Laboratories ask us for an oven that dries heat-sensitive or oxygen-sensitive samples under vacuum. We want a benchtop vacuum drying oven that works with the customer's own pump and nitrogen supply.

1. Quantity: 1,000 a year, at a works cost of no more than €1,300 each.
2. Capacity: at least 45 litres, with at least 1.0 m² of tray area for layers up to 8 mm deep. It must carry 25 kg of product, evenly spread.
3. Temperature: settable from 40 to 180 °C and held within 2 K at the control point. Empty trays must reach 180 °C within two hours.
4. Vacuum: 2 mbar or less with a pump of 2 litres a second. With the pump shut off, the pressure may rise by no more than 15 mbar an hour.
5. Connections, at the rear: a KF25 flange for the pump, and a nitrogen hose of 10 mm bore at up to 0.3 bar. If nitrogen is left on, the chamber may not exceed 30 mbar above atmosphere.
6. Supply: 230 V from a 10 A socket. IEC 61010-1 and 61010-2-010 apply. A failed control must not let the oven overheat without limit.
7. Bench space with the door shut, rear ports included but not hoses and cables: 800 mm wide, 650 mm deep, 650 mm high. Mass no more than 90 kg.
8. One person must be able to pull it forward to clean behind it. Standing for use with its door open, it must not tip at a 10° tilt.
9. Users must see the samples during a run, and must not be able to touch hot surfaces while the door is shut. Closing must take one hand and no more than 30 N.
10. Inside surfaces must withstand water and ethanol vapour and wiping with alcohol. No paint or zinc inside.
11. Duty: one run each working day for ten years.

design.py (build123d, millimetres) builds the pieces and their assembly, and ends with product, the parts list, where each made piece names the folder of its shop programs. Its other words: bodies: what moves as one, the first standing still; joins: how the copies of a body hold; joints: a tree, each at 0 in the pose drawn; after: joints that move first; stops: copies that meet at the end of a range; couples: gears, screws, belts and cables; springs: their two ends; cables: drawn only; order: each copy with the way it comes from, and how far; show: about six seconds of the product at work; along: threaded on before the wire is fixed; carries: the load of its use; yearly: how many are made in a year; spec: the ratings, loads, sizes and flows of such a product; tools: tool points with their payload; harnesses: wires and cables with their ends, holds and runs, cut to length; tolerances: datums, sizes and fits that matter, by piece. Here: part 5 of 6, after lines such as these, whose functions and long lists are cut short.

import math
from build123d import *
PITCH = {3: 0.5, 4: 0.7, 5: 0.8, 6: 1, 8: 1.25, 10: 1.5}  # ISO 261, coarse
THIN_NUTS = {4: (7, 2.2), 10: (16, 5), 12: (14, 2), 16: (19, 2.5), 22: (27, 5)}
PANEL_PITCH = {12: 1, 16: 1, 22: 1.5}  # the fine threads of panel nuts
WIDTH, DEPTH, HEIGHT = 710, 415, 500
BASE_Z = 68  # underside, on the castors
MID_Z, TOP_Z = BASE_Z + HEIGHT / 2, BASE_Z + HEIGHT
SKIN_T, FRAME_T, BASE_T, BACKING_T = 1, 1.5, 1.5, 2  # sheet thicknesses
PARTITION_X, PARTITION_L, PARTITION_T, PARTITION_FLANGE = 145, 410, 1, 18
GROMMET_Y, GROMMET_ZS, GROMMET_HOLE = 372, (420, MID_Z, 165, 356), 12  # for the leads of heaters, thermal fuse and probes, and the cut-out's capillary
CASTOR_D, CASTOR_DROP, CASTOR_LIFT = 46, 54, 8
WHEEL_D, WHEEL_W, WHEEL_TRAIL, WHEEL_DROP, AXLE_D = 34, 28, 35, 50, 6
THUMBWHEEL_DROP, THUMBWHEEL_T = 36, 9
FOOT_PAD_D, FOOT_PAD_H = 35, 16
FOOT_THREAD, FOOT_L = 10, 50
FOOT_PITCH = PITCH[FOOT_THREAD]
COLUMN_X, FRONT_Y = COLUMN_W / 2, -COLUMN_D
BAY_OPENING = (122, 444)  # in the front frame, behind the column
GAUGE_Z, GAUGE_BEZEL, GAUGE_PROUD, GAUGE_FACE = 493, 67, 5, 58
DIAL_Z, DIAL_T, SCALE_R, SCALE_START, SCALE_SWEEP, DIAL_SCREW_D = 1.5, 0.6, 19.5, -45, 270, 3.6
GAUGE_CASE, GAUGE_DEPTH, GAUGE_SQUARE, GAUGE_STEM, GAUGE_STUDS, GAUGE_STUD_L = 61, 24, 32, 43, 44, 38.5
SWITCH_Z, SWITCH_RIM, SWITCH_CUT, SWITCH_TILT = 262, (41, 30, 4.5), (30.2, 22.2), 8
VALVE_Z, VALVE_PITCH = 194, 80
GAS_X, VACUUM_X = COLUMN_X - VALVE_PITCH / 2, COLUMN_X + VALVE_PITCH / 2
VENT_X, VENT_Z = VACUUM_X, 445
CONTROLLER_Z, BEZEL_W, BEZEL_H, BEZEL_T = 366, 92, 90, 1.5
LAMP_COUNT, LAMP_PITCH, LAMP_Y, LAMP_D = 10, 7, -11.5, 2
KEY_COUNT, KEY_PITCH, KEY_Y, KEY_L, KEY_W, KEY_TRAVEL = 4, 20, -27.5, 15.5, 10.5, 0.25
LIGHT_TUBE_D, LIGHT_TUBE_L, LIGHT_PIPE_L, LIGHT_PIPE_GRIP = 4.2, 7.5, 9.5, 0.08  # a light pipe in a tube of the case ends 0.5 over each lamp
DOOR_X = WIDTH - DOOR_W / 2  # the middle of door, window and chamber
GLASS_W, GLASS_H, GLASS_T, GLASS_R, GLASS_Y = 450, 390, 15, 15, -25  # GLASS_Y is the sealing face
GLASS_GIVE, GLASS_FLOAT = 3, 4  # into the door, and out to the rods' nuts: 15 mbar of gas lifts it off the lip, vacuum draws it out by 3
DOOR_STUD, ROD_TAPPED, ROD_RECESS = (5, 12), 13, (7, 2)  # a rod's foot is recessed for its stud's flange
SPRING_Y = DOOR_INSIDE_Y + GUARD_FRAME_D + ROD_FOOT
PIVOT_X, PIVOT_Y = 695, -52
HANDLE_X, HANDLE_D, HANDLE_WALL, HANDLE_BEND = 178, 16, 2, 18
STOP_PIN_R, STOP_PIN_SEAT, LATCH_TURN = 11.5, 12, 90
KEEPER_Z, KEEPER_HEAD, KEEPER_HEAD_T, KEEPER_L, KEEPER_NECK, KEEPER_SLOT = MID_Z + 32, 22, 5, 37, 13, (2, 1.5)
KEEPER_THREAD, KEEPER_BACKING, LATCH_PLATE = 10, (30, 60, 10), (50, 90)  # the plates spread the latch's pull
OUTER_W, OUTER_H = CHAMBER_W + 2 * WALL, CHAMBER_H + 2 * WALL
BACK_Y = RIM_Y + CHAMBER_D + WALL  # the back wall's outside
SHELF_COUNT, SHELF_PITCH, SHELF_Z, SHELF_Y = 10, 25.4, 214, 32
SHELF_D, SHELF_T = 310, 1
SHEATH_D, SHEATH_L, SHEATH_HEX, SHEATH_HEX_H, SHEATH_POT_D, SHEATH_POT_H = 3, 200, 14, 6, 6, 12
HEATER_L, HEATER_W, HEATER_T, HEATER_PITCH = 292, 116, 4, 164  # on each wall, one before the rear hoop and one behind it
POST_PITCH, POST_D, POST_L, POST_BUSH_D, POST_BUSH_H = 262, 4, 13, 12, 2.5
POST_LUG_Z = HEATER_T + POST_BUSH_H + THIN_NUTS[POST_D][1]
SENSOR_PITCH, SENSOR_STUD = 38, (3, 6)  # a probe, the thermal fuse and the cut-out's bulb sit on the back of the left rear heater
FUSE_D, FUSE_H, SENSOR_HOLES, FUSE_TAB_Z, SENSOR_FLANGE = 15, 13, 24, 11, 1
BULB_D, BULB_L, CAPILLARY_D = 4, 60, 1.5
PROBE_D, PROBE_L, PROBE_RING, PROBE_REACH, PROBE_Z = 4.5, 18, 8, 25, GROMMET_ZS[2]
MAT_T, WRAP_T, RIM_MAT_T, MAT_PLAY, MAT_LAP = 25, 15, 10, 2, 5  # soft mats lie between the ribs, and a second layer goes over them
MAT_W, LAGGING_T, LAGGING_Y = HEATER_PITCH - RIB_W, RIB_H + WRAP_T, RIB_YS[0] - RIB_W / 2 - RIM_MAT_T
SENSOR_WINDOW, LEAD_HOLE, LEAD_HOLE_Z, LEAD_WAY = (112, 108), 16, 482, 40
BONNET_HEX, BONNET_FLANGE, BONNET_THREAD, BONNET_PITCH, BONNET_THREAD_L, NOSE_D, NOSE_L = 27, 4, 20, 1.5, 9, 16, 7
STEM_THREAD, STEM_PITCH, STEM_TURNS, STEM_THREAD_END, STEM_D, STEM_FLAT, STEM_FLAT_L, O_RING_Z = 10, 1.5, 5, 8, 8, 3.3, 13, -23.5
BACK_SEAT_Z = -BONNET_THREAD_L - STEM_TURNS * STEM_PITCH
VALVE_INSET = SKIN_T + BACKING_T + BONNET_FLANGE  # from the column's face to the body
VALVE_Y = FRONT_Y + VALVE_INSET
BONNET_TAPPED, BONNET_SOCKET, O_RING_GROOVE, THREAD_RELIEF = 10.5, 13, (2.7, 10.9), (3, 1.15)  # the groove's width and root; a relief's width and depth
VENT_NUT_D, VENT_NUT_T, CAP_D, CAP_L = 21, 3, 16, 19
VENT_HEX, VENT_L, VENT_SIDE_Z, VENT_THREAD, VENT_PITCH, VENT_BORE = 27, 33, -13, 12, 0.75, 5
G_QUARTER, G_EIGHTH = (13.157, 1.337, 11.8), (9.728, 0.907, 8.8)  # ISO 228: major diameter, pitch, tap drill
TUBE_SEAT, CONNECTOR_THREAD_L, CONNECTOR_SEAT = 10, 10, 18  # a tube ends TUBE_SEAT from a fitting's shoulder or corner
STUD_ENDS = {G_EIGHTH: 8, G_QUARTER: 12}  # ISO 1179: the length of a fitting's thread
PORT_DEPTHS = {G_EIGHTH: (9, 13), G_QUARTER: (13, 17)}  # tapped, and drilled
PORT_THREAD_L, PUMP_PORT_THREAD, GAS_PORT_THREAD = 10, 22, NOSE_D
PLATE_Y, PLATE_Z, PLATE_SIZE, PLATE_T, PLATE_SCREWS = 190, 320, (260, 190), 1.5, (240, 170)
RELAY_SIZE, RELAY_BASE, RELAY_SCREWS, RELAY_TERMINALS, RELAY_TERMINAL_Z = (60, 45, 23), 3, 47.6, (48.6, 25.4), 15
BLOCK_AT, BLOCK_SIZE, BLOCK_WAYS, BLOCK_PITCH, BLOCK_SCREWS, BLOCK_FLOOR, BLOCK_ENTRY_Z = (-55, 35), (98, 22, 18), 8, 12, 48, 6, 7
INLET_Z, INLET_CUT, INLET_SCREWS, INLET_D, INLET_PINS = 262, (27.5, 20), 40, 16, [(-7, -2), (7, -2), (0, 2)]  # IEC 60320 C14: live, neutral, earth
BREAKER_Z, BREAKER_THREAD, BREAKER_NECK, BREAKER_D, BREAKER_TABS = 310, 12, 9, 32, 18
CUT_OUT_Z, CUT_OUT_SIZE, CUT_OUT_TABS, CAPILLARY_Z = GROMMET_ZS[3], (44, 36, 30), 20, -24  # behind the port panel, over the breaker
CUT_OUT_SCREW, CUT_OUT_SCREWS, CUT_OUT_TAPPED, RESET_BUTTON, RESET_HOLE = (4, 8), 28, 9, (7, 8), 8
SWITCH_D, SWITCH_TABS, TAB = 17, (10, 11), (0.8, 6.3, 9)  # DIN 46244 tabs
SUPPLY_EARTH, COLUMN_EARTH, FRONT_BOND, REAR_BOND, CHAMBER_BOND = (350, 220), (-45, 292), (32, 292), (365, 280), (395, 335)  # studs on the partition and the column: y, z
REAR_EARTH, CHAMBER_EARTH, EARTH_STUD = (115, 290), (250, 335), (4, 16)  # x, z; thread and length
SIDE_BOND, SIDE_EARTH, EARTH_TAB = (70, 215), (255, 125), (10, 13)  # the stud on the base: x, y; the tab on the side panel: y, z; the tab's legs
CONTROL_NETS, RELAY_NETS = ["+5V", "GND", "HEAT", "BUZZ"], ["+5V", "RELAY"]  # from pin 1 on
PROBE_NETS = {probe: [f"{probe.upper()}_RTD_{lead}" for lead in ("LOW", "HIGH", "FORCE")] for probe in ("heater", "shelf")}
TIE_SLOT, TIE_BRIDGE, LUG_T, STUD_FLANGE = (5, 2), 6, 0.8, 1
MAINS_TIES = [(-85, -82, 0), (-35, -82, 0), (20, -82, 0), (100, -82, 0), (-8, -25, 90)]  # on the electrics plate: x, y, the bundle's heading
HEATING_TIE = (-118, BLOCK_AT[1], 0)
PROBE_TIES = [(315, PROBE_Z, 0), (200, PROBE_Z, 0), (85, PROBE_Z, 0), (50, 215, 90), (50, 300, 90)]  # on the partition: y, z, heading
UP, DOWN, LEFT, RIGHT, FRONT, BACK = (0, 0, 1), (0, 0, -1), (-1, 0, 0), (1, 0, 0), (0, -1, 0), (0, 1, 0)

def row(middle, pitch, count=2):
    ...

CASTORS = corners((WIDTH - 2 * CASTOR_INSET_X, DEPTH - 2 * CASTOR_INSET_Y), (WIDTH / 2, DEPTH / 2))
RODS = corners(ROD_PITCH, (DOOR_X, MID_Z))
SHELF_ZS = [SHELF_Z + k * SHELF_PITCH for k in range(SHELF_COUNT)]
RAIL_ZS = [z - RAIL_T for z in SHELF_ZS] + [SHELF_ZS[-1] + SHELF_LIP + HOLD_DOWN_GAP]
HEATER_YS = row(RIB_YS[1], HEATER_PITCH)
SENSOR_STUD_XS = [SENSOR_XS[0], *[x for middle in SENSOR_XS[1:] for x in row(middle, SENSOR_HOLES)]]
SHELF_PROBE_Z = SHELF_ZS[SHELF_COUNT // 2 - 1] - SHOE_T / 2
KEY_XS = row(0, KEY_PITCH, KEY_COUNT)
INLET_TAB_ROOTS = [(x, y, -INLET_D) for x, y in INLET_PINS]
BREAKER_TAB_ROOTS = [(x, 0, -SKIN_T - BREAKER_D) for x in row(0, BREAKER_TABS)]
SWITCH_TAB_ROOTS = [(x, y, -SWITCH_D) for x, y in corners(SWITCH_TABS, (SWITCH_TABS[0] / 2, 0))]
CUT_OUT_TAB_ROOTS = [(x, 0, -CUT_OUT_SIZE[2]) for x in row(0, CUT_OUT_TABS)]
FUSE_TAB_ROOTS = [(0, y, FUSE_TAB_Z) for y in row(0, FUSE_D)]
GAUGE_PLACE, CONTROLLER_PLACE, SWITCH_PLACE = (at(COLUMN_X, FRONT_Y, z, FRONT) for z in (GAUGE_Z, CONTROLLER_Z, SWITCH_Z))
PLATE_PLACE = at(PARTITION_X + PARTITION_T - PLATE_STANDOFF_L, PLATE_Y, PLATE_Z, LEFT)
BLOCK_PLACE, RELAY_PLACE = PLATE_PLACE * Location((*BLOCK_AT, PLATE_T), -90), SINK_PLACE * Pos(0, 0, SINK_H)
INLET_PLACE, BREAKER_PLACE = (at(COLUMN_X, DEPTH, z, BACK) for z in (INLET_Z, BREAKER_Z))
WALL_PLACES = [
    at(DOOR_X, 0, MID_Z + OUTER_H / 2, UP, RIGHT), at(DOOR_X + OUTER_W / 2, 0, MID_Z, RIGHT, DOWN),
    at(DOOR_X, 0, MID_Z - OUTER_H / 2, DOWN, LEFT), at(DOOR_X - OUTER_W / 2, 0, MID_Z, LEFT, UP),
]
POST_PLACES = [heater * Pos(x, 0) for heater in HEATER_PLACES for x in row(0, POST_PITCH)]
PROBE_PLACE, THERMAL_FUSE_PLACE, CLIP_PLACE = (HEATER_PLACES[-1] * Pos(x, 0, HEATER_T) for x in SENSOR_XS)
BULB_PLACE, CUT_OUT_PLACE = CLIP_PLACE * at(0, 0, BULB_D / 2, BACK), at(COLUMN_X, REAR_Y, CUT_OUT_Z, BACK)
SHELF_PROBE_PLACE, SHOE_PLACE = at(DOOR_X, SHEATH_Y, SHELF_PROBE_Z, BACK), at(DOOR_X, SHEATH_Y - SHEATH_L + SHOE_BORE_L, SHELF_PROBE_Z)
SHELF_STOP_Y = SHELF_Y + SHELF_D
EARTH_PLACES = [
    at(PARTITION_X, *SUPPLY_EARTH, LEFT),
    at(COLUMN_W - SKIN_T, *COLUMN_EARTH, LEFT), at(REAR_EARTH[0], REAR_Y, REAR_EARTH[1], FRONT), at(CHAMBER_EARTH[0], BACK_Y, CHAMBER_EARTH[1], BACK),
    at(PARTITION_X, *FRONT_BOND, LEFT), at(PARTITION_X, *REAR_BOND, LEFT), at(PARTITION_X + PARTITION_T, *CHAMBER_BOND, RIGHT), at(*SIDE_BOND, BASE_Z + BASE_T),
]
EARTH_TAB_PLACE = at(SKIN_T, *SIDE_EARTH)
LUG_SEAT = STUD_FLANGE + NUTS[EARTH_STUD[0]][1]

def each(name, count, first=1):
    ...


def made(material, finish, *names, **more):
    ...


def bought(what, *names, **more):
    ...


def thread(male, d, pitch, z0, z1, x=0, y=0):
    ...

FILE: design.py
def bulkhead_threads(d, port):
    return [thread(True, d, PANEL_PITCH[d], -PORT_THREAD_L, 0), thread(False, *port[:2], -PORT_THREAD_L, PORT_DEPTHS[port][0] - PORT_THREAD_L)]


def weld_studs(d, length, stainless, *names):
    grade, material, finish = ("A2-50", "stainless steel 304", "stainless steel") if stainless else ("steel 4.8, copper plated", "mild steel S235", "copper plated steel")
    return bought(f"weld stud M{d} x {length}, ISO 13918 PT, {grade}", *names, material=material, finish=finish, threads=[thread(True, d, PITCH[d], STUD_FLANGE, length)])


def panel_nuts(d, *names):
    pitch, (flats, high) = PANEL_PITCH[d], THIN_NUTS[d]
    return bought(f"thin panel nut M{d}x{pitch}, hexagon {flats}, {high} thick, brass", *names, material="brass", finish="nickel", threads=[thread(False, d, pitch, 0, high)])


def joined(names, other, how):
    return [[name, other, how] for name in names]


def paired(names, others, how):
    """Shares the first copies out evenly among the others."""
    return [[name, others[k * len(others) // len(names)], how] for k, name in enumerate(names)]


def put(names, way=None, travel=None, **more):
    return {"put": [names] if isinstance(names, str) else names, **({"from": way, "travel": travel} if way else {}), **more}


def clamp_lugs(studs, **way_in):
    return [put([f"{piece}-{k}" for k in studs], **way_in) for piece in ("Earth washer", "Lug nut")]


def group(name, *steps):
    return {"group": name, "steps": steps}


def joint(name, kind, on, place, axis, span=None, **more):
    return {"name": name, "type": kind, "on": on, "moves": name, "at": place, "axis": axis, **({"range": span} if span else {}), **more}


def stop(name, value, *between):
    return {"joint": name, "at": value, "between": between}


def toleranced(datums, *features):
    return {"general": "ISO 2768-mK", "datums": datums, "features": features}


def spot(place, *point):
    return [round(value, 2) for value in (place * Pos(*point)).position]


def terminals(on, by, place, points, out, **more):
    """A harness end whose pins, numbered from 1, lie at these points of a placed piece."""
    middle = [sum(values) / len(points) for values in zip(*points)]
    return {"on": on, "by": by, "at": spot(place, *middle), "out": out, "pins": {str(k): spot(place, *point) for k, point in enumerate(points, 1)}, **more}


def tabs(on, place, roots, out, **more):
    return terminals(on, "spade 6.3", Pos(TAB[2] / 2 * Vector(out)) * place, roots, out, **more)


def block_ways(first, last, out, **more):
    """The ways count from the top."""
    y = BLOCK_SIZE[1] / 2 * (1 if out == FRONT else -1)
    return terminals("Terminal block-1", "ferrule", BLOCK_PLACE, [(x, y, BLOCK_ENTRY_Z) for x in row(0, BLOCK_PITCH, BLOCK_WAYS)[first - 1:last]], out, **more)


def relay_forks(out):
    points = [(out[2] * RELAY_TERMINALS[0] / 2, y, RELAY_TERMINAL_Z) for y in row(0, RELAY_TERMINALS[1])]
    return terminals("Solid state relay-1", "fork M4", RELAY_PLACE, points, out, row=LEFT)


def earth_lug(stud, out, **more):
    place = EARTH_PLACES[stud - 1]
    return terminals(f"Earth stud-{stud}", "ring M4", place, [(0, 0, LUG_SEAT)], out, row=[round(value) for value in place.z_axis.direction], **more)


def heater_lug(wall, ring_of_heaters, side):
    """It points to the nearer corner of the chamber."""
    post = 4 * wall + 2 * ring_of_heaters + (side > 0)
    return terminals(HEATERS[post // 2], f"ring M{POST_D}", POST_PLACES[post], [(0, 0, POST_LUG_Z)], WALL_WAYS[(wall + side) % 4], row=WALL_WAYS[wall])


def round_corner(wall, y):
    """Under the insulation, round the chamber's corner that follows this wall."""
    return [spot(WALL_PLACES[k % 4], side * ((OUTER_W, OUTER_H)[k % 2] / 2 - 14), y, 3) for k, side in ((wall, 1), (wall + 1, -1))]


def sleeved(*run):
    """In glass braid, bent to shape by hand."""
    return {"via": run, "cover": "white braid", "dressed": True}


def through_grommet(z):
    return [[x, GROMMET_Y, z] for x in row(PARTITION_X, 12)]


def plate_tie(x, y, turn, **more):
    return {"tie": "Electrics plate-1", "at": spot(PLATE_PLACE, x, y, PLATE_T + 4), "along": UP if turn else FRONT, **more}


def earth_bond(name, studs, outs, run, fitted, wire):
    ends = {"piece": earth_lug(studs[0], outs[0]), "partition": earth_lug(studs[1], outs[1], after=fitted)}
    return {"name": name, "after": f"Earth nut-{studs[0]}", "ends": ends, "runs": [["piece", *run, "partition"]], "wires": [["PE", "piece.1", "partition.1", wire]]}


WHITE, STAINLESS, BRIGHT = "#e9e9e6 paint", "stainless steel 304", "stainless steel"
FITTING = {"material": "stainless steel 316", "finish": BRIGHT}
CASTOR = "levelling castor, plate 55 x 55, wheel 34 x 28, 50 kg"
GAUGE = "panel vacuum gauge 60, 0 to -0.1 MPa, back entry G1/4"
ROCKER = "lit rocker switch 41 x 30, cut-out 30.2 x 22.2, 2-pole, 16 A, 230 V"
CUT_OUT = f"capillary safety thermostat, manual reset, fail-safe, 320 C +0 -15, opens when hot, 16 A, sensor {BULB_D} x {BULB_L}"
KEY_SWITCH = "tactile switch 6 x 6 x 9.5, surface mount, 1.6 N"
DOOR_SWING, DOOR_OPEN, VALVE_OPEN = 243, 110, 360 * STEM_TURNS
OPENED = {"handle": LATCH_TURN, "door": DOOR_OPEN}
VALVES = [(1, "vacuum valve", VACUUM_X), (2, "gas valve", GAS_X)]
WALL_WAYS, SIDES_FIRST = [UP, RIGHT, DOWN, LEFT], (1, 3, 0, 2)
FOUR, SHELVES = range(1, 5), range(1, SHELF_COUNT + 1)
HEATERS = [*each("Heater", 7), "Studded heater-1"]
HEATER = f"mica plate heater {HEATER_L} x {HEATER_W} x {HEATER_T}, 175 W, 4.7 ohm, for 8 in series on 230 V, 450 C, M{POST_D} posts"
POST_THREADS = [thread(True, POST_D, PITCH[POST_D], POST_LUG_Z, HEATER_T + POST_L, x) for x in row(0, POST_PITCH)]
SENSOR_THREADS = [thread(True, SENSOR_STUD[0], PITCH[SENSOR_STUD[0]], HEATER_T, HEATER_T + SENSOR_STUD[1], x) for x in SENSOR_STUD_XS]
WALL_MATS = [each("Long insulation", 2), each("Side insulation", 2), each("Long insulation", 2, 3), ["Side insulation-3", "Windowed insulation-1"]]
FRONT_HOOP, REAR_HOOP = ([f"Long rib-{k}", f"Side rib-{k}", f"Long rib-{k + 2}", f"Side rib-{k + 2}"] for k in (1, 2))
STUBS = ["Vacuum stub-1", "Gas stub-1", "Gauge stub-1"]
PIPE_ENDS = {
    "Vacuum stub-1": ["Vacuum elbow-1"], "Vacuum pipe-1": ["Vacuum elbow-1", "Vacuum fitting-1"], "Pump pipe-1": ["Vacuum fitting-2", "Vacuum fitting-3"],
    "Gas stub-1": ["Small elbow-1"], "Gas pipe-1": ["Small elbow-1", "Gas fitting-1"], "Gas feed pipe-1": ["Gas fitting-2", "Small fitting-3"],
    "Gauge stub-1": ["Small elbow-2"], "Vent pipe-1": ["Small elbow-2", "Small fitting-1"], "Gauge pipe-1": ["Small fitting-2", "Gauge fitting-1"],
}
IN_CHAMBER = [DOOR_X, DEPTH / 2, VALVE_Z]
LIVE_WIRE, NEUTRAL_WIRE, EARTH_WIRE = (f"1.5 mm2 {colour}" for colour in ("brown", "blue", "green-yellow"))
HOT_LEAD, MAINS_AMPS = "1.5 mm2 nickel mica-glass 450 C", 6.1  # every wire on the chamber, with bare nickel lugs and receptacles
PAST_FRONT_FRAME, BEHIND_PARTITION, INTO_COLUMN = [[-90, 0, 0], [0, 30, 0], [-60, 0, 0]], [[15, 0, 0], [0, 40, 0]], [[-20, 0, 0], [0, 60, 0]]
OVER_LEDGE = [[0, 0, 70], [-90, 0, 0]]
HEATERS_ON, CHAMBER_IN, PLATE_IN, REAR_SHUT = "Sensor nut-5", "Chamber bolt-4", "Plate screw-4", "Port panel screw-1"
WRAP_FACE_X, MAT_FACE_Y = DOOR_X - OUTER_W / 2 - LAGGING_T, BACK_Y + MAT_T + WRAP_T

product = {
    "name": "Benchtop vacuum drying oven",
    "yearly": 1000,
    "pieces": {
        **made("steel DC01", WHITE, "Base", "Shell", "Front frame", "Rear frame", "Bearer", "Partition", "Panel ledge", "Side panel", "Panel hook", "Port panel",
               "Seam post", "Rear cover", "Column", "Door pan", "Guard frame", "Castor backing", "Valve backing", "Port backing",
               "Hinge screen"),
        **made("mild steel S235", WHITE, "Base arm", "Hinge backing", "Hinge block", "Latch plate"),
        **made("mild steel S235", WHITE, "Keeper backing", threads=[thread(False, KEEPER_THREAD, PITCH[KEEPER_THREAD], 0, KEEPER_BACKING[2])]),
        **made(STAINLESS, BRIGHT, "Chamber wrap", "Chamber back", "Long rib", "Side rib", "Back rib", "Chamber foot", "Vacuum stub", "Gas stub", "Gauge stub",
               "Probe boss", "Gasket retainer", "Front upright", "Rear upright", "Shelf rail", "Glass rod", "Glass carrier", "Glass strip", "Lower hinge", "Upper hinge", "Hinge pin",
               "Handle rose", "Handle", "Handle plug", "Latch spindle", "Vacuum pipe", "Pump pipe", "Gas pipe", "Gas feed pipe", "Vent pipe", "Gauge pipe"),
        **made(STAINLESS, BRIGHT, "Pump port", threads=bulkhead_threads(PUMP_PORT_THREAD, G_QUARTER)),
        **made(STAINLESS, BRIGHT, "Gas port", threads=bulkhead_threads(GAS_PORT_THREAD, G_EIGHTH)),
        **made(STAINLESS, BRIGHT, "Latch keeper", threads=[thread(True, KEEPER_THREAD, PITCH[KEEPER_THREAD], -KEEPER_L, -KEEPER_NECK)]),
        **made("bronze CuAl10", "bronze", "Latch cam"),
        **made("aluminium 5052-H32", "black anodised", "Shelf"),  # black, so that the shelves heat each other by radiation
        **made("aluminium 6061-T6", "aluminium", "Probe shoe"),
        **made("stainless spring steel 301", BRIGHT, "Bulb clip", flexible=True),
        **made("silicone", "#5b606b rubber", "Door gasket", "Glass liner"),  # 70 and 40 Shore A
        **made("foam", "black rubber", "Guard seal"),  # closed-cell silicone foam
        **made("PC", "clear", "Guard pane"),
        **made("PET", "#f2e20c plastic", "Warning label"),
        **made("GPO-3 laminate", "#a5352b plastic", "Slide strip"),
        **made(STAINLESS, BRIGHT, "Glass spring", "Heater brace"),
        **made("felt", "#f2f0e6 felt", "Long insulation", "Side insulation", "Windowed insulation", "Rim insulation", "Inner back insulation"),  # needled glass-fibre blanket, 130 kg/m3, for 550 C
        **made("felt", "#c9cbcd felt", "Insulation wrap", "Outer back insulation"),  # the same, faced with aluminium foil
        **made(STAINLESS, BRIGHT, "Valve body", threads=[thread(False, BONNET_THREAD, BONNET_PITCH, 0, -BONNET_TAPPED)]),
        **made("brass C360", "brass", "Valve bonnet", threads=[
            thread(True, BONNET_THREAD, BONNET_PITCH, 0, -BONNET_THREAD_L), thread(False, STEM_THREAD, STEM_PITCH, -BONNET_THREAD_L, VALVE_INSET + NOSE_L),
            thread(True, NOSE_D, PANEL_PITCH[NOSE_D], BONNET_FLANGE, VALVE_INSET + NOSE_L)]),
        **made("stainless steel 316", BRIGHT, "Valve stem", threads=[thread(True, STEM_THREAD, STEM_PITCH, BACK_SEAT_Z, STEM_THREAD_END)]),
        **made("bakelite", "black plastic", "Valve knob"),
        **made("brass C360", "brass", "Knob insert"),
        **made(STAINLESS, BRIGHT, "Vent body", threads=[thread(True, VENT_THREAD, VENT_PITCH, -SKIN_T, VENT_NUT_T)]),
        **made("aluminium 6061-T6", "black anodised", "Vent nut", threads=[thread(False, VENT_THREAD, VENT_PITCH, 0, VENT_NUT_T)]),
        **made("rubber FKM", "black rubber", "Vent cap"),
        **made("galvanised steel DX51D", "zinc steel", "Gauge clamp", "Controller strap", "Electrics plate"),
        **made("ABS V0", "black plastic", "Controller case"),
        **made("silicone", "#0f6cae rubber", "Controller key"),
        **made("PET", "#0f6cae plastic", "Controller fascia"),
        **made("acrylic", "#1d1d20 plastic", "Measured value window", "Set value window"),
        **made("FR4", "green plastic", "Display board", "Supply board"),
        **made("aluminium 6063-T6", "aluminium", "Heat sink"),

        **bought(f"toughened glass {GLASS_W} x {GLASS_H} x {GLASS_T}, edges polished", "Sealing glass", material="glass", finish="clear", grams=6570),
        **bought(CASTOR, "Castor plate", material="mild steel S235", finish="zinc steel", grams=120),
        **bought(CASTOR, "Castor body", material="aluminium", finish="white paint", grams=160),
        **bought(CASTOR, "Castor wheel", material="PA6", finish="#14104a plastic", grams=15),
        **bought(CASTOR, "Castor thumbwheel", material="PA6", finish="black plastic", grams=15, threads=[thread(False, FOOT_THREAD, FOOT_PITCH, -THUMBWHEEL_T / 2, THUMBWHEEL_T / 2)]),
        **bought(CASTOR, "Castor pad", material="mild steel S235", finish="black rubber", grams=45, threads=[thread(True, FOOT_THREAD, FOOT_PITCH, FOOT_PAD_H, FOOT_L)]),
        **bought(GAUGE, "Gauge case", material=STAINLESS, finish="chrome", grams=130, threads=[
            thread(True, *G_QUARTER[:2], -GAUGE_STEM, -GAUGE_SQUARE), *[thread(True, 4, PITCH[4], -GAUGE_DEPTH, -GAUGE_STUD_L, y=y) for y in row(0, GAUGE_STUDS)]]),
        **bought(GAUGE, "Gauge dial", material="aluminium", finish="white paint", grams=4),
        **bought(GAUGE, "Gauge pointer", material="aluminium", finish="black paint", grams=0.2),
        **bought(GAUGE, "Gauge window", material="PC", finish="clear", grams=4),
        **bought(ROCKER, "Switch housing", material="PA6", finish="black plastic", grams=14),
        **bought(ROCKER, "Switch rocker", material="PC", finish="#2f7a3a plastic", grams=4),
        **bought(KEY_SWITCH, "Key switch", material="PA6", finish="black plastic", grams=0.25),
        **bought(KEY_SWITCH, "Key button", material="acetal (POM)", finish="grey plastic", grams=0.1),
        **bought("solid state relay 25 A, 24 to 380 V AC, control 3 to 32 V DC", "Solid state relay", material="PBT-GF30", finish="black plastic", grams=103),
        **bought("ceramic terminal block, 8 ways bridged in pairs, 4 mm2, 24 A 400 V", "Terminal block", material="ceramic steatite", finish="white ceramic", grams=100),
        **bought("IEC appliance inlet C14, 10 A, screwed, 6.3 mm tabs", "Mains inlet", material="PA6", finish="black plastic", grams=12),
        **bought("thermal circuit breaker 10 A 250 V, push to reset, M12x1", "Circuit breaker", material="PA6", finish="black plastic", grams=18,
                 threads=[thread(True, BREAKER_THREAD, PANEL_PITCH[BREAKER_THREAD], -SKIN_T, BREAKER_NECK - SKIN_T)]),
        **bought(HEATER, "Heater", material=STAINLESS, finish=BRIGHT, grams=430, threads=POST_THREADS),
        **bought(f"{HEATER}, five M{SENSOR_STUD[0]} studs", "Studded heater", material=STAINLESS, finish=BRIGHT, grams=432, threads=POST_THREADS + SENSOR_THREADS),
        **bought(CUT_OUT, "Overheat cut-out", material="ceramic steatite", finish="white ceramic", grams=62,
                 threads=[thread(False, CUT_OUT_SCREW[0], PITCH[CUT_OUT_SCREW[0]], 0, -CUT_OUT_TAPPED, x) for x in row(0, CUT_OUT_SCREWS)]),
        **bought(CUT_OUT, "Cut-out sensor", **FITTING, grams=4),
        **bought("ceramic disc thermal fuse, one shot, 360 C, 10 A", "Thermal fuse", material="ceramic steatite", finish="white ceramic", grams=8),
        **bought(f"temperature probe Pt100, mineral insulated, {SHEATH_D} x {SHEATH_L}, welded G1/8 fitting, glass-braided cable, 400 C", "Shelf probe", **FITTING, grams=22,
                 threads=[thread(True, *G_EIGHTH[:2], 0, -STUD_ENDS[G_EIGHTH])]),
        **bought(f"press-fit light pipe {LAMP_D} x {LIGHT_PIPE_L}, frosted head, 120 degrees", "Light pipe", material="PC", finish="clear", grams=0.04),
        **bought("temperature probe Pt100 in an M3 ring lug, glass-braided cable, 400 C", "Temperature probe", **FITTING, grams=4),
        **bought("compression fitting, tube 12, male G1/4, 316", "Vacuum fitting", **FITTING, threads=[thread(True, *G_QUARTER[:2], 0, -STUD_ENDS[G_QUARTER])]),
        **bought("compression fitting, tube 6, male G1/4, 316", "Gas fitting", **FITTING, threads=[thread(True, *G_QUARTER[:2], 0, -STUD_ENDS[G_QUARTER])]),
        **bought("compression fitting, tube 6, male G1/8, 316", "Small fitting", **FITTING, threads=[thread(True, *G_EIGHTH[:2], 0, -STUD_ENDS[G_EIGHTH])]),
        **bought("compression fitting, tube 6, female G1/4 with gauge seal, 316", "Gauge fitting", **FITTING, threads=[thread(False, *G_QUARTER[:2], 0, CONNECTOR_THREAD_L)]),
        **bought("compression elbow, tube 12, 316", "Vacuum elbow", **FITTING),
        **bought("compression elbow, tube 6, 316", "Small elbow", **FITTING),
        **bought("flat sealing ring DIN 7603 14 x 18 x 1.5, copper", "Large copper ring", material="copper, annealed", finish="copper"),
        **bought("flat sealing ring DIN 7603 10 x 14 x 1, copper", "Small copper ring", "Probe copper ring", material="copper, annealed", finish="copper"),
        **bought("shim ring DIN 988 16 x 22 x 0.5, A2", "Panel washer", material=STAINLESS, finish=BRIGHT),
        **bought("ORING 10.5x2", "Stem O-ring", material="rubber FKM"),
        **bought("ORING 5.5x1.5", "Seat O-ring", material="rubber FKM"),
        **bought("ORING 12.5x2", "Handle O-ring", material="rubber FKM"),  # 80 Shore A
        **bought("rubber grommet for a 12 mm hole, 12 x 8, 1 mm panel", "Grommet", material="silicone", finish="black rubber", flexible=True),
        **bought("stainless banding 12 x 0.3 with seal", "Insulation band", material=STAINLESS, finish=BRIGHT, flexible=True),
        **bought("flanged plain bush 10 x 12 x 15, flange 18, plastic", "Hinge bush", material="filled pa6 with solid lubricant", finish="dark grey plastic", grams=0.96),
        **bought("sintered bronze bush 12 x 16 x 12", "Spindle bush", material="sintered bronze SINT-A50, oil-soaked", finish="bronze", grams=7),
        **bought("wave spring washer 12 x 18 x 0.2, for 12 mm shaft, 25 N", "Wave washer", material="spring steel", finish="bright steel", grams=0.22,
                 flexible=True),  # drawn as a ring
        **bought("angled weld tab 6.3 x 0.8, DIN 46244, steel, tinned", "Earth tab", material="steel DC01", finish="tin"),
        **weld_studs(*EARTH_STUD, True, "Earth stud"),
        **weld_studs(*DOOR_STUD, False, "Door stud"),
        **panel_nuts(NOSE_D, "Valve nut", "Gas port nut"),
        **panel_nuts(PUMP_PORT_THREAD, "Pump port nut"),
        **panel_nuts(BREAKER_THREAD, "Breaker nut"),
        **bought("CLINCH M3", "Side panel nut", "Terminal block nut", "Inlet nut", "Slide strip nut"),
        **bought("CLINCH M4", "Column nut", "Carrier nut", "Heat sink nut"),
        **bought("CLINCH M6", "Castor nut"),
        **bought("CLINCH M6", "Chamber nut", material="stainless steel 420", finish=BRIGHT),  # hardened, to clinch into 304
        **bought("STUD M5x10", "Heater stud", material="stainless steel 420", finish=BRIGHT),
        **bought("STANDOFF M3x8", "Board standoff"),
        **bought("STANDOFF M4x10", "Plate standoff"),
        **bought("ISO7380 M3x6", "Side panel screw", finish="blackened steel"),
        **bought("ISO7045 M3x6", "Supply board screw"),
        **bought("ISO7045 M3x10", "Terminal block screw"),
        **bought("ISO7045 M4x8", "Column screw", "Carrier screw", "Heat sink screw", "Relay screw", "Plate screw", "Cut-out screw"),
        **bought("ISO7045 M4x10", "Rose screw"),  # with thread lock
        **bought("ISO10642 M3x8", "Inlet screw", "Slide strip screw"),
        **bought("ISO10642 M5x12", "Pin screw", finish="blackened steel"),  # with thread lock
        **bought("ISO4017 M6x12", "Hinge bolt", "Castor screw"),
        **bought("ISO4017 M6x16", "Chamber bolt"),
        **bought("ISO4026 M4x8", "Knob screw"),  # with thread lock
        **bought("ISO4026 M3x6", "Shoe screw", material=STAINLESS, finish=BRIGHT),
        **bought("TAPPING 2.2x6.5", "Display board screw"),
        **bought("TAPPING 2.9x9.5", "Strap screw"),
        **bought("TAPPING 3.5x9.5", "Port panel screw", "Rear cover screw", "Seam screw", "Retainer screw", "Screen screw"),
        **bought("slotted spring pin ISO 8752 4 x 18, heavy duty, 11.24 kN", "Latch stop pin", material="spring steel", finish="oiled spring steel", grams=1.053, flexible=True),
        **bought("ISO4032 M3", "Sensor nut", material=STAINLESS, finish=BRIGHT),
        **bought("ISO4032 M4", "Earth nut", "Lug nut", "Terminal nut", material=STAINLESS, finish=BRIGHT),
        **bought("ISO4032 M5", "Heater nut", material=STAINLESS, finish=BRIGHT),
        **bought("ISO4032 M5", "Guard nut"),
        **bought("ISO4035 M10", "Keeper nut"),
        **bought("ISO7040 M6", "Rod nut"),
        **bought("ISO7040 M8", "Cam nut"),
        **bought("DIN466 M4", "Gauge nut"),
        **bought("ISO7089 M4", "Terminal washer", material=STAINLESS, finish=BRIGHT),
        **bought("conical spring washer DIN 6796 4.3 x 9 x 1, nickel alloy 718, 600 C", "Terminal spring washer", material="nickel alloy 718", finish=BRIGHT, grams=0.4),
        **bought("ISO7089 M6", "Chamber washer", "Rod washer"),
        **bought("toothed lock washer DIN 6797 A 4.3 x 8 x 0.5, A2", "Earth washer", "Plate washer", "Cut-out washer", material=STAINLESS, finish=BRIGHT),
        **bought("toothed lock washer DIN 6797 A 3.7 x 7 x 0.5, A2", "Seam washer", material=STAINLESS, finish=BRIGHT),
        **bought("toothed lock washer DIN 6797 A 3.2 x 6 x 0.4, A2", "Sensor washer", material=STAINLESS, finish=BRIGHT),
        **bought("ISO7089 M8", "Cam washer"),
        **bought("aluminium round spacer M5 x 5, plain, outside 10", "Guard spacer", material="aluminium", finish="plain aluminium", grams=0.76),
    },
    "bodies": {
        "cabinet": ["Base-1"],
        "door": ["Door pan-1", "Latch plate-1", "Guard seal-1", "Guard pane-1", "Guard frame-1", "Handle rose-1", "Latch stop pin-1", *each("Hinge block", 2), *each("Hinge bush", 2),
                 *each("Warning label", 2), *each("Door stud", 8), *each("Glass rod", 4), *each("Glass spring", 4), *each("Rod washer", 4), *each("Rod nut", 4),
                 *each("Guard spacer", 4), *each("Guard nut", 4), *each("Rose screw", 3), *each("Spindle bush", 2), "Hinge screen-1", *each("Screen screw", 3)],
        "handle": ["Latch spindle-1", "Handle-1", "Handle plug-1", "Wave washer-1", "Latch cam-1", "Cam washer-1", "Cam nut-1", *each("Handle O-ring", 2)],
        "glass": ["Sealing glass-1", *each("Glass liner", 2), *each("Glass carrier", 2), *each("Glass strip", 2), *each("Carrier nut", 8), *each("Carrier screw", 8)],
        **{name: [f"{piece}-{k}" for piece in ("Valve stem", "Stem O-ring", "Seat O-ring", "Valve knob", "Knob insert", "Knob screw")] for k, name, _ in VALVES},
        "vent": ["Vent cap-1"],
        "pointer": ["Gauge pointer-1"],
        "power switch": ["Switch rocker-1"],
        **{f"key {k}": [f"Controller key-{k}", f"Key button-{k}"] for k in FOUR},
        **{f"shelf {k}": [f"Shelf-{k}"] for k in SHELVES},
        **{f"{name} {k}": [f"Castor {piece}-{k}"] for k in FOUR for name, piece in (("swivel", "body"), ("wheel", "wheel"), ("thumbwheel", "thumbwheel"), ("pad", "pad"))},
    },
    "joins": [
        # Cabinet and door: spot, stitch and stud welds
        *joined(["Front frame-1", "Rear frame-1", "Partition-1", "Shell-1", *each("Base arm", 2), *each("Bearer", 2), *each("Castor backing", 4)], "Base-1", "weld"),
        *[[bearer, frame, "weld"] for bearer in each("Bearer", 2) for frame in ("Front frame-1", "Rear frame-1")],
        ["Valve backing-1", "Column-1", "weld"],
        *joined(["Port backing-1", "Seam post-1"], "Port panel-1", "weld"),
        *joined(["Front frame-1", "Rear frame-1", "Partition-1", "Panel ledge-1"], "Shell-1", "weld"),
        *joined([*each("Hinge backing", 2), "Keeper backing-1"], "Front frame-1", "weld"),
        *joined([*each("Panel hook", 2), "Earth tab-1"], "Side panel-1", "weld"),
        *joined([*each("Hinge block", 2), "Latch plate-1", *each("Door stud", 8)], "Door pan-1", "weld"),
        *joined(["Earth stud-1", *each("Earth stud", 3, 5)], "Partition-1", "weld"),
        *paired([*each("Earth stud", 3, 2), "Earth stud-8"], ["Column-1", "Port panel-1", "Chamber back-1", "Base-1"], "weld"),
        # Chamber: TIG, tight seams inside; the ribs are stitched along the flats, and welded without a break over mitres and corners
        *joined(["Chamber back-1", *each("Long rib", 4), *each("Side rib", 4)], "Chamber wrap-1", "weld"),
        *joined(each("Front upright", 2) + each("Rear upright", 2), "Chamber wrap-1", "weld"),  # tacked, so that the laps pump out
        *[[f"Side rib-{hoop + side}", f"Long rib-{hoop + end}", "weld"] for hoop in (1, 2) for side in (0, 2) for end in (0, 2)],
        *joined([*each("Back rib", 2), *STUBS, "Probe boss-1"], "Chamber back-1", "weld"),
        *paired(each("Chamber foot", 4), each("Long rib", 2, 3), "weld"),
        *paired(each("Shelf rail", 2 * len(RAIL_ZS)), each("Front upright", 2), "weld"),
        *paired(each("Shelf rail", 2 * len(RAIL_ZS)), each("Rear upright", 2), "weld"),
        *joined(["Latch spindle-1", "Handle plug-1"], "Handle-1", "weld"),
        # Self-clinching nuts, studs and standoffs: the sheet flows into their grooves
        *paired(each("Castor nut", 16), each("Castor backing", 4), "press"),
        *joined(each("Plate standoff", 4), "Partition-1", "press"),
        *paired(each("Side panel nut", 2), ["Front frame-1", "Rear frame-1"], "press"),
        *paired(each("Heater stud", 8), REAR_HOOP, "press"),
        *joined(each("Column nut", 4), "Column-1", "press"),
        *paired(each("Chamber nut", 4), each("Chamber foot", 4), "press"),
        *paired(each("Carrier nut", 8), each("Glass carrier", 2), "press"),
        *joined(each("Inlet nut", 2), "Port panel-1", "press"),
        *paired(each("Slide strip nut", 4), each("Bearer", 2), "press"),
        *joined([*each("Board standoff", 4), *each("Heat sink nut", 4), *each("Terminal block nut", 2)], "Electrics plate-1", "press"),
        # Bushes, rubber, pipes and small parts
        *paired(each("Hinge bush", 2), each("Hinge block", 2), "press"),
        *joined([*each("Spindle bush", 2), "Latch stop pin-1"], "Handle rose-1", "press"),
        *paired(each("Controller key", 4), each("Key button", 4), "press"),  # stretched on by hand
        ["Door gasket-1", "Chamber wrap-1", "press"],  # pushed on by hand
        *joined(each("Light pipe", LAMP_COUNT), "Controller case-1", "press"),
        ["Bulb clip-1", "Cut-out sensor-1", "clamp"],
        *[[pipe, fitting, "crimp"] for pipe, fittings in PIPE_ENDS.items() for fitting in fittings],  # a nut drives a ferrule into the tube, and undoes again
        *paired(each("Valve knob", 2), each("Knob insert", 2), "overmould"),
        *joined(each("Key switch", 4), "Display board-1", "solder"),
        *joined(["Controller fascia-1", "Measured value window-1", "Set value window-1"], "Controller case-1", "glue"),
        *joined([*each("Warning label", 2), "Guard seal-1"], "Door pan-1", "glue"),  # self-adhesive
        *joined(each("Glass liner", 2), "Sealing glass-1", "clamp"),
        *joined(each("Grommet", len(GROMMET_ZS)), "Partition-1", "snap"),
        ["Switch housing-1", "Column-1", "snap"],
        *joined(each("Insulation band", 2), "Insulation wrap-1", "tie"),
        *joined(["Rim insulation-1", "Inner back insulation-1"], "Insulation wrap-1", "glue"),  # aluminium tape over the cool outer seams
        ["Outer back insulation-1", "Inner back insulation-1", "glue"],  # the same tape, round their edges
    ],
    "joints": [
        joint("door", "hinge", "cabinet", [PIVOT_X, PIVOT_Y, MID_Z], UP, [0, DOOR_SWING], after={"handle": LATCH_TURN}),
        joint("handle", "hinge", "door", [HANDLE_X, FRONT_Y, MID_Z], FRONT, [0, LATCH_TURN], holds_by=["Handle O-ring-1", "Handle rose-1"]),
        joint("glass", "slide", "door", [DOOR_X, GLASS_Y, MID_Z], BACK, [-GLASS_GIVE, GLASS_FLOAT], after=OPENED),  # with the door shut too, as far as the gasket lets it
        *[joint(name, "screw", "cabinet", [x, VALVE_Y, VALVE_Z], FRONT, [0, VALVE_OPEN], pitch=STEM_PITCH, holds_by=[f"Stem O-ring-{k}", f"Valve body-{k}"]) for k, name, x in VALVES],
        joint("vent", "hinge", "cabinet", [VENT_X, FRONT_Y, VENT_Z], FRONT, holds_by=["Vent cap-1", "Vent body-1"]),
        joint("pointer", "hinge", "cabinet", [COLUMN_X, FRONT_Y, GAUGE_Z], FRONT, [0, SCALE_SWEEP], holds_by="load"),
        joint("power switch", "hinge", "cabinet", [COLUMN_X, FRONT_Y - SWITCH_RIM[2] + 1, SWITCH_Z], DOWN, [0, 2 * SWITCH_TILT], holds_by=["Switch rocker-1", "Switch housing-1"]),
        *[joint(f"key {k}", "slide", "cabinet", [COLUMN_X + x, FRONT_Y, CONTROLLER_Z + KEY_Y], BACK, [0, KEY_TRAVEL]) for k, x in zip(FOUR, KEY_XS)],
        *[joint(f"shelf {k}", "slide", "cabinet", [DOOR_X, SHELF_Y, z], FRONT, [0, SHELF_STOP_Y - GLASS_Y + 5], after=OPENED, comes_out=True, lifts_off=True)
          for k, z in zip(SHELVES, SHELF_ZS)],
        *[one for k, (x, y) in zip(FOUR, CASTORS) for one in (
            joint(f"swivel {k}", "hinge", "cabinet", [x, y, BASE_Z], UP),
            joint(f"wheel {k}", "hinge", f"swivel {k}", [x, y + WHEEL_TRAIL, BASE_Z - WHEEL_DROP], RIGHT),
            joint(f"pad {k}", "slide", f"swivel {k}", [x, y, FOOT_PAD_H], UP, [0, CASTOR_LIFT]),
            joint(f"thumbwheel {k}", "hinge", f"swivel {k}", [x, y, BASE_Z - THUMBWHEEL_DROP], DOWN, [0, 360 * CASTOR_LIFT / FOOT_PITCH]),
        )],
    ],
    "couples": [{"follows": f"pad {k}", "drive": f"thumbwheel {k}", "ratio": FOOT_PITCH / 360, "between": [f"Castor pad-{k}", f"Castor thumbwheel-{k}"]} for k in FOUR],
    "stops": [
        stop("door", DOOR_SWING, "Door pan-1", "Shell-1"),
        *[stop("handle", turn, "Latch cam-1", "Latch stop pin-1") for turn in (0, LATCH_TURN)],
        stop("glass", -GLASS_GIVE, "Glass carrier-1", "Glass rod-1"),
        stop("glass", GLASS_FLOAT, "Glass strip-1", "Rod washer-1"),
        *[stop(name, turn, f"Valve stem-{k}", f"Valve {piece}-{k}") for k, name, _ in VALVES for turn, piece in ((0, "body"), (VALVE_OPEN, "bonnet"))],
        *[stop(f"shelf {k}", 0, f"Shelf-{k}", "Rear upright-1") for k in SHELVES],
    ],
    "springs": [{"copy": f"Glass spring-{k}", "from": ["door", [x, SPRING_Y, z]], "to": ["glass", [x, GLASS_Y, z]]} for k, (x, z) in zip(FOUR, RODS)],
    "tools": [{"on": "Shelf-1", "at": [DOOR_X, SHELF_Y + SHELF_D / 2, SHELF_Z + SHELF_T], "payload_kg": 3}],
    "carries": [{"on": [shelf], "newtons": 30} for shelf in each("Shelf", SHELF_COUNT)],

    # Supplies and loads
    #   230 V, 6.1 A: mains inlet, 10 A breaker, two-pole rocker, overheat cut-out, thermal fuse, solid state relay, heaters, neutral through the rocker.
    #   Terminal block, in pairs from the top: LIMITED, HEATER, N_SW, L_SW. The leads of the hot side end on its rear.
    #   Heaters: all eight in one string, the studded one first, so that none can heat while its probe, the cut-out's bulb and the fuse stay cold.
    #   The controller shows and holds the shelf probe's temperature. Its inner loop, on the heater's probe, keeps the heaters under 280 C;
    #   shelves at 200 C take 225 to 270. The cut-out opens at 305 to 320 C, and is reset by its button on the port panel.
    #   230 V, 0.04 A: terminal block to supply board. 5 V, 0.2 A: supply board to display board; 0.01 A to the relay's input.
    #   Earth: inlet to a stud of its own on the partition; column, port panel, side panel and chamber are bonded to the welded cabinet.
    #   Toothed washers earth the electrics plate and the rear cover. The door carries nothing electric.
    "harnesses": [
        {
            "name": "Mains", "after": REAR_SHUT,
            "ends": {
                "inlet": tabs("Mains inlet-1", INLET_PLACE, INLET_TAB_ROOTS[:2], FRONT), "breaker": tabs("Circuit breaker-1", BREAKER_PLACE, BREAKER_TAB_ROOTS, FRONT),
                "switch": tabs("Switch housing-1", SWITCH_PLACE, SWITCH_TAB_ROOTS, BACK), "block": block_ways(5, 8, FRONT), "board": {"board": "Supply board-1", "ref": "J1"},
            },
            "holds": {
                **{f"tie {k}": plate_tie(*tie) for k, tie in enumerate(MAINS_TIES, 1)},
                "rear fork": {"at": [90, 325, INLET_Z], "along": [1, -1, -0.5]},
                "tee": {"at": spot(PLATE_PLACE, MAINS_TIES[4][0], MAINS_TIES[0][1], PLATE_T + 4), "along": FRONT},
                "board fork": {"at": spot(PLATE_PLACE, MAINS_TIES[4][0], MAINS_TIES[4][1] - 25, PLATE_T + 4), "along": UP},
            },
            "runs": [
                ["inlet", 65, "rear fork", 75, "tie 1", 51, "tie 2", 27.5, "tee", 28.5, "tie 3", 81, "tie 4", 145, "switch"], ["breaker", 75, "rear fork"],
                ["tee", 34, "board fork", 25.5, "tie 5", 55, "block"], ["board fork", 65, "board"],
            ],
            "wires": [
                ["L", "inlet.1", "breaker.1", LIVE_WIRE, MAINS_AMPS], ["L_BREAKER", "breaker.2", "switch.1", LIVE_WIRE, MAINS_AMPS], ["L_SW", "switch.2", "block.4", LIVE_WIRE, MAINS_AMPS],
                ["N", "inlet.2", "switch.3", NEUTRAL_WIRE, MAINS_AMPS], ["N_SW", "switch.4", "block.2", NEUTRAL_WIRE, MAINS_AMPS],
                ["L_SW", "block.3", "board.1", "1 mm2 brown", 0.04], ["N_SW", "block.1", "board.3", "1 mm2 blue", 0.04],
            ],
        },
        {
            "name": "Relay output", "after": "Relay screw-2", "ends": {"block": block_ways(2, 3, FRONT), "relay": relay_forks(UP)}, "runs": [["block", 140, "relay"]],
            "wires": [["LIMITED", "block.1", "relay.1", LIVE_WIRE, MAINS_AMPS], ["HEATER", "relay.2", "block.2", "1.5 mm2 black", MAINS_AMPS]],
        },
        {
            "name": "Heating", "after": HEATERS_ON,
            "ends": {
                "block": block_ways(2, 7, BACK, after=PLATE_IN),
                "cut-out": tabs("Overheat cut-out-1", CUT_OUT_PLACE, CUT_OUT_TAB_ROOTS[:1], FRONT, after=REAR_SHUT),
                "fuse": tabs("Thermal fuse-1", THERMAL_FUSE_PLACE, FUSE_TAB_ROOTS[1:], BACK, row=UP),
                **{f"{name} {k + 1}": heater_lug(wall, k, side) for k in (0, 1) for name, wall, side in (("roof", 0, -1), ("left", 3, 1))},
            },
            "holds": {
                "tie": plate_tie(*HEATING_TIE, after=PLATE_IN),
                "fork": {"at": spot(PLATE_PLACE, HEATING_TIE[0] - 25, HEATING_TIE[1], PLATE_T + 6), "along": BACK},
                "tape 2": {"by": "tape", "on": "Insulation wrap-1", "at": [WRAP_FACE_X - 3, HEATER_YS[1] + 50, LEAD_HOLE_Z], "along": FRONT, "after": "Insulation band-2"},
                "ring fork": {"at": [WRAP_FACE_X - 8, HEATER_YS[1] + 20, LEAD_HOLE_Z], "along": FRONT},
                "tape 1": {"by": "tape", "on": "Insulation wrap-1", "at": [WRAP_FACE_X - 3, HEATER_YS[0] + 50, LEAD_HOLE_Z], "along": FRONT, "after": "Insulation band-2"},
                **{f"ring {k}": {"at": [WRAP_FACE_X + LAGGING_T / 2, y, LEAD_HOLE_Z], "along": RIGHT} for k, y in enumerate(HEATER_YS, 1)},
            },
            "runs": [
                ["block", 49, "tie", 26, "fork"],
                ["fork", 155, *through_grommet(GROMMET_ZS[1]), "fuse"], ["fork", 75, "cut-out"],
                ["fork", 160, *through_grommet(GROMMET_ZS[0]), "tape 2", 32, "ring fork", 136, "tape 1", 80, "ring 1"], ["ring fork", 45, "ring 2"],
                *[run for k, y in enumerate(HEATER_YS, 1) for run in (sleeved(f"ring {k}", 26, f"left {k}"), sleeved(f"ring {k}", 95, round_corner(3, y)[1], f"roof {k}"))],
            ],
            "wires": [[net, start, end, f"{HOT_LEAD} {colour}", MAINS_AMPS] for net, start, end, colour in (
                ("L_SW", "block.6", "cut-out.1", "brown"), ("LIMITED", "fuse.1", "block.1", "red"),
                ("HEATER", "block.3", "left 2.1", "black"), ("RING_LINK", "roof 2.1", "roof 1.1", "white"), ("N_SW", "left 1.1", "block.4", "blue"),
            )],
        },
        *[{
            "name": f"Heater link {3 * k + wall + 1}", "after": HEATERS_ON, "ends": {"from": heater_lug(wall, k, 1), "to": heater_lug(wall + 1, k, -1)},
            "runs": [sleeved("from", 101, *round_corner(wall, y), "to")], "wires": [[f"LINK{3 * k + wall + 1}", "from.1", "to.1", f"{HOT_LEAD} white", MAINS_AMPS]],
        } for k, y in enumerate(HEATER_YS) for wall in range(3)],
        {
            "name": "Limit link", "after": HEATERS_ON,
            "ends": {
                "cut-out": tabs("Overheat cut-out-1", CUT_OUT_PLACE, CUT_OUT_TAB_ROOTS[1:], FRONT, after=REAR_SHUT),
                "fuse": tabs("Thermal fuse-1", THERMAL_FUSE_PLACE, FUSE_TAB_ROOTS[:1], FRONT, row=UP),
            },
            "runs": [["cut-out", 280, *through_grommet(GROMMET_ZS[1]), *[spot(THERMAL_FUSE_PLACE, SENSOR_HOLES, y, FUSE_H + 3) for y in row(0, -2 * SENSOR_HOLES)], "fuse"]],
            "wires": [["LIMIT_LINK", "cut-out.1", "fuse.1", f"{HOT_LEAD} brown", MAINS_AMPS]],
        },
        {
            "name": "Capillary", "after": "Cut-out sensor-1",  # it comes with the cut-out; the bulb is threaded through the grommet
            "ends": {
                "switch": {"on": "Overheat cut-out-1", "by": "lead", "at": spot(CUT_OUT_PLACE, -CUT_OUT_SIZE[0] / 2, 0, CAPILLARY_Z), "out": RIGHT},
                "bulb": {"on": "Cut-out sensor-1", "by": "lead", "at": spot(BULB_PLACE, 0, 0, BULB_L / 2), "out": BACK},
            },
            "runs": [["switch", 155, *through_grommet(CUT_OUT_Z), "bulb"]],
            "cables": [{"kind": f"stainless capillary {CAPILLARY_D} in a glass-braided sleeve 450 C", "d": 2.5, "from": "switch", "to": "bulb"}],
        },
        {
            "name": "Supply earth", "after": REAR_SHUT, "ends": {"inlet": tabs("Mains inlet-1", INLET_PLACE, INLET_TAB_ROOTS[2:], FRONT), "stud": earth_lug(1, UP)},
            "runs": [["inlet", 115, "stud"]], "wires": [["PE", "inlet.1", "stud.1", EARTH_WIRE]],
        },
        earth_bond("Column earth", (2, 5), (BACK, FRONT), [80, [COLUMN_X + BAY_OPENING[0] / 2 - 12, 0, COLUMN_EARTH[1]]], REAR_SHUT, EARTH_WIRE),
        earth_bond("Port panel earth", (3, 6), (DOWN, DOWN), [110], REAR_SHUT, EARTH_WIRE),
        earth_bond("Chamber earth", (4, 7), (LEFT, FRONT), [105], CHAMBER_IN, f"{HOT_LEAD} green-yellow"),
        {
            "name": "Side panel earth", "after": REAR_SHUT,
            "ends": {"base": earth_lug(8, BACK), "panel": tabs("Earth tab-1", EARTH_TAB_PLACE, [(EARTH_TAB[1] - TAB[2], TAB[0] / 2, 0)], RIGHT)},
            "runs": [["base", 150, "panel"]], "wires": [["PE", "base.1", "panel.1", EARTH_WIRE]],
        },
        {
            "name": "Control", "after": PLATE_IN, "ends": {"supply": {"board": "Supply board-1", "ref": "J2"}, "display": {"board": "Display board-1", "ref": "J1"}},
            "runs": [{"via": ["supply", 149, "display"], "cover": "sleeve"}],
            "wires": [[net, f"supply.{pin}", f"display.{pin}", f"AWG24 {colour}", amps]
                      for pin, net, colour, amps in zip(FOUR, CONTROL_NETS, ("red", "black", "yellow", "white"), (0.2, 0.2, 0.002, 0.002))],
        },
        {
            "name": "Relay input", "after": "Relay screw-2", "ends": {"board": {"board": "Supply board-1", "ref": "J3"}, "relay": relay_forks(DOWN)}, "runs": [["board", 60, "relay"]],
            "wires": [[net, f"board.{pin}", f"relay.{pin}", f"AWG22 {colour}", 0.01] for pin, net, colour in zip(FOUR, RELAY_NETS, ("red", "black"))],
        },
        {
            "name": "Probes", "after": CHAMBER_IN,
            "ends": {
                "heater probe": {"on": "Temperature probe-1", "by": "lead", "at": spot(PROBE_PLACE, 0, PROBE_REACH, (PROBE_D + SENSOR_FLANGE) / 2), "out": BACK},
                "shelf probe": {"on": "Shelf probe-1", "by": "lead", "at": spot(SHELF_PROBE_PLACE, 0, 0, SHEATH_POT_H), "out": BACK},
                **{f"{name} input": {"board": "Display board-1", "ref": ref, "after": PLATE_IN, "fitted_in_place": True} for name, ref in zip(PROBE_NETS, ("J2", "J3"))},
            },
            "holds": {
                "mat tape": {"by": "tape", "on": "Outer back insulation-1", "at": [DOOR_X - 130, MAT_FACE_Y + 1.7, SHELF_PROBE_Z - 12], "along": LEFT, "after": "Outer back insulation-1"},
                "tape": {"by": "tape", "on": "Partition-1", "at": [PARTITION_X + PARTITION_T + 3.2, GROMMET_Y, PROBE_Z + 85], "along": DOWN},
                **{f"tie {k}": {"tie": "Partition-1", "at": [PARTITION_X - 3.2, y, z], "along": UP if turn else FRONT} for k, (y, z, turn) in enumerate(PROBE_TIES, 1)},
            },
            "runs": [
                [
                    "heater probe", 150, [WRAP_FACE_X, GROMMET_Y, MID_Z - 10], "tape", 165, *through_grommet(PROBE_Z)[::-1],
                    "tie 1", 116, "tie 2", 116, "tie 3", 70, "tie 4", 86, "tie 5", 135, "heater input",
                ],
                ["shelf probe", 148, "mat tape", 185, "tape"], ["tie 5", 150, "shelf input"],
            ],
            "cables": [{"kind": "3x0.22 nickel glass-braided cable 400 C", "d": 3, "from": f"{name} probe", "to": f"{name} input", "cores": [
                [net, str(pin), str(pin), colour, 0.004] for pin, net, colour in zip(FOUR, nets, ("white", "red", "red"))]} for name, nets in PROBE_NETS.items()],
        },
    ],
    "order": [
        put("Base-1"),
        put(each("Base arm", 2), DOWN, 80),
        *[step for k in FOUR for step in (
            group(f"castor backing {k}", put(f"Castor backing-{k}"), put(each("Castor nut", 4, 4 * k - 3), UP, 10)),
            put(f"@castor backing {k}", UP, 40),
        )],
        *[step for k in (1, 2) for step in (group(f"bearer {k}", put(f"Bearer-{k}"), put(each("Slide strip nut", 2, 2 * k - 1), DOWN, 25)), put(f"@bearer {k}", UP, 40))],
        put("Earth stud-8", UP, 40),
        group("front frame", put("Front frame-1"), put([*each("Hinge backing", 2), "Keeper backing-1"], BACK, 50), put("Side panel nut-1", RIGHT, 10)),
        put("@front frame", FRONT, 50),
        group("partition", put("Partition-1"), put([f"Earth stud-{k}" for k in (1, 5, 6)], LEFT, 20), put(["Earth stud-7", *each("Plate standoff", 4)], RIGHT, 20)),
        put("@partition", BACK, 420),
        group("rear frame", put("Rear frame-1"), put("Side panel nut-2", RIGHT, 10)),
        put("@rear frame", BACK, 50),
        put("Shell-1", UP, 510),
        put("Panel ledge-1", path=[[10, 0, 0], [0, 0, -40], [-30, 0, 0]]),
        put([*each("Grommet", len(GROMMET_ZS)), "Earth nut-1", "Earth nut-6"], LEFT, 160),
        put("Earth nut-5", path=PAST_FRONT_FRAME), put("Earth nut-7", path=BEHIND_PARTITION), put("Earth nut-8", path=OVER_LEDGE),
        *[put([f"Castor {piece}-{k}" for piece in ("plate", "body", "wheel", "thumbwheel", "pad")], DOWN, 20) for k in FOUR],
        *[put(each("Castor screw", 16)[k::2], path=[[0, 0, -13], [aside, 0, 0], [0, 0, -70]]) for k, aside in enumerate((-15, 15))],
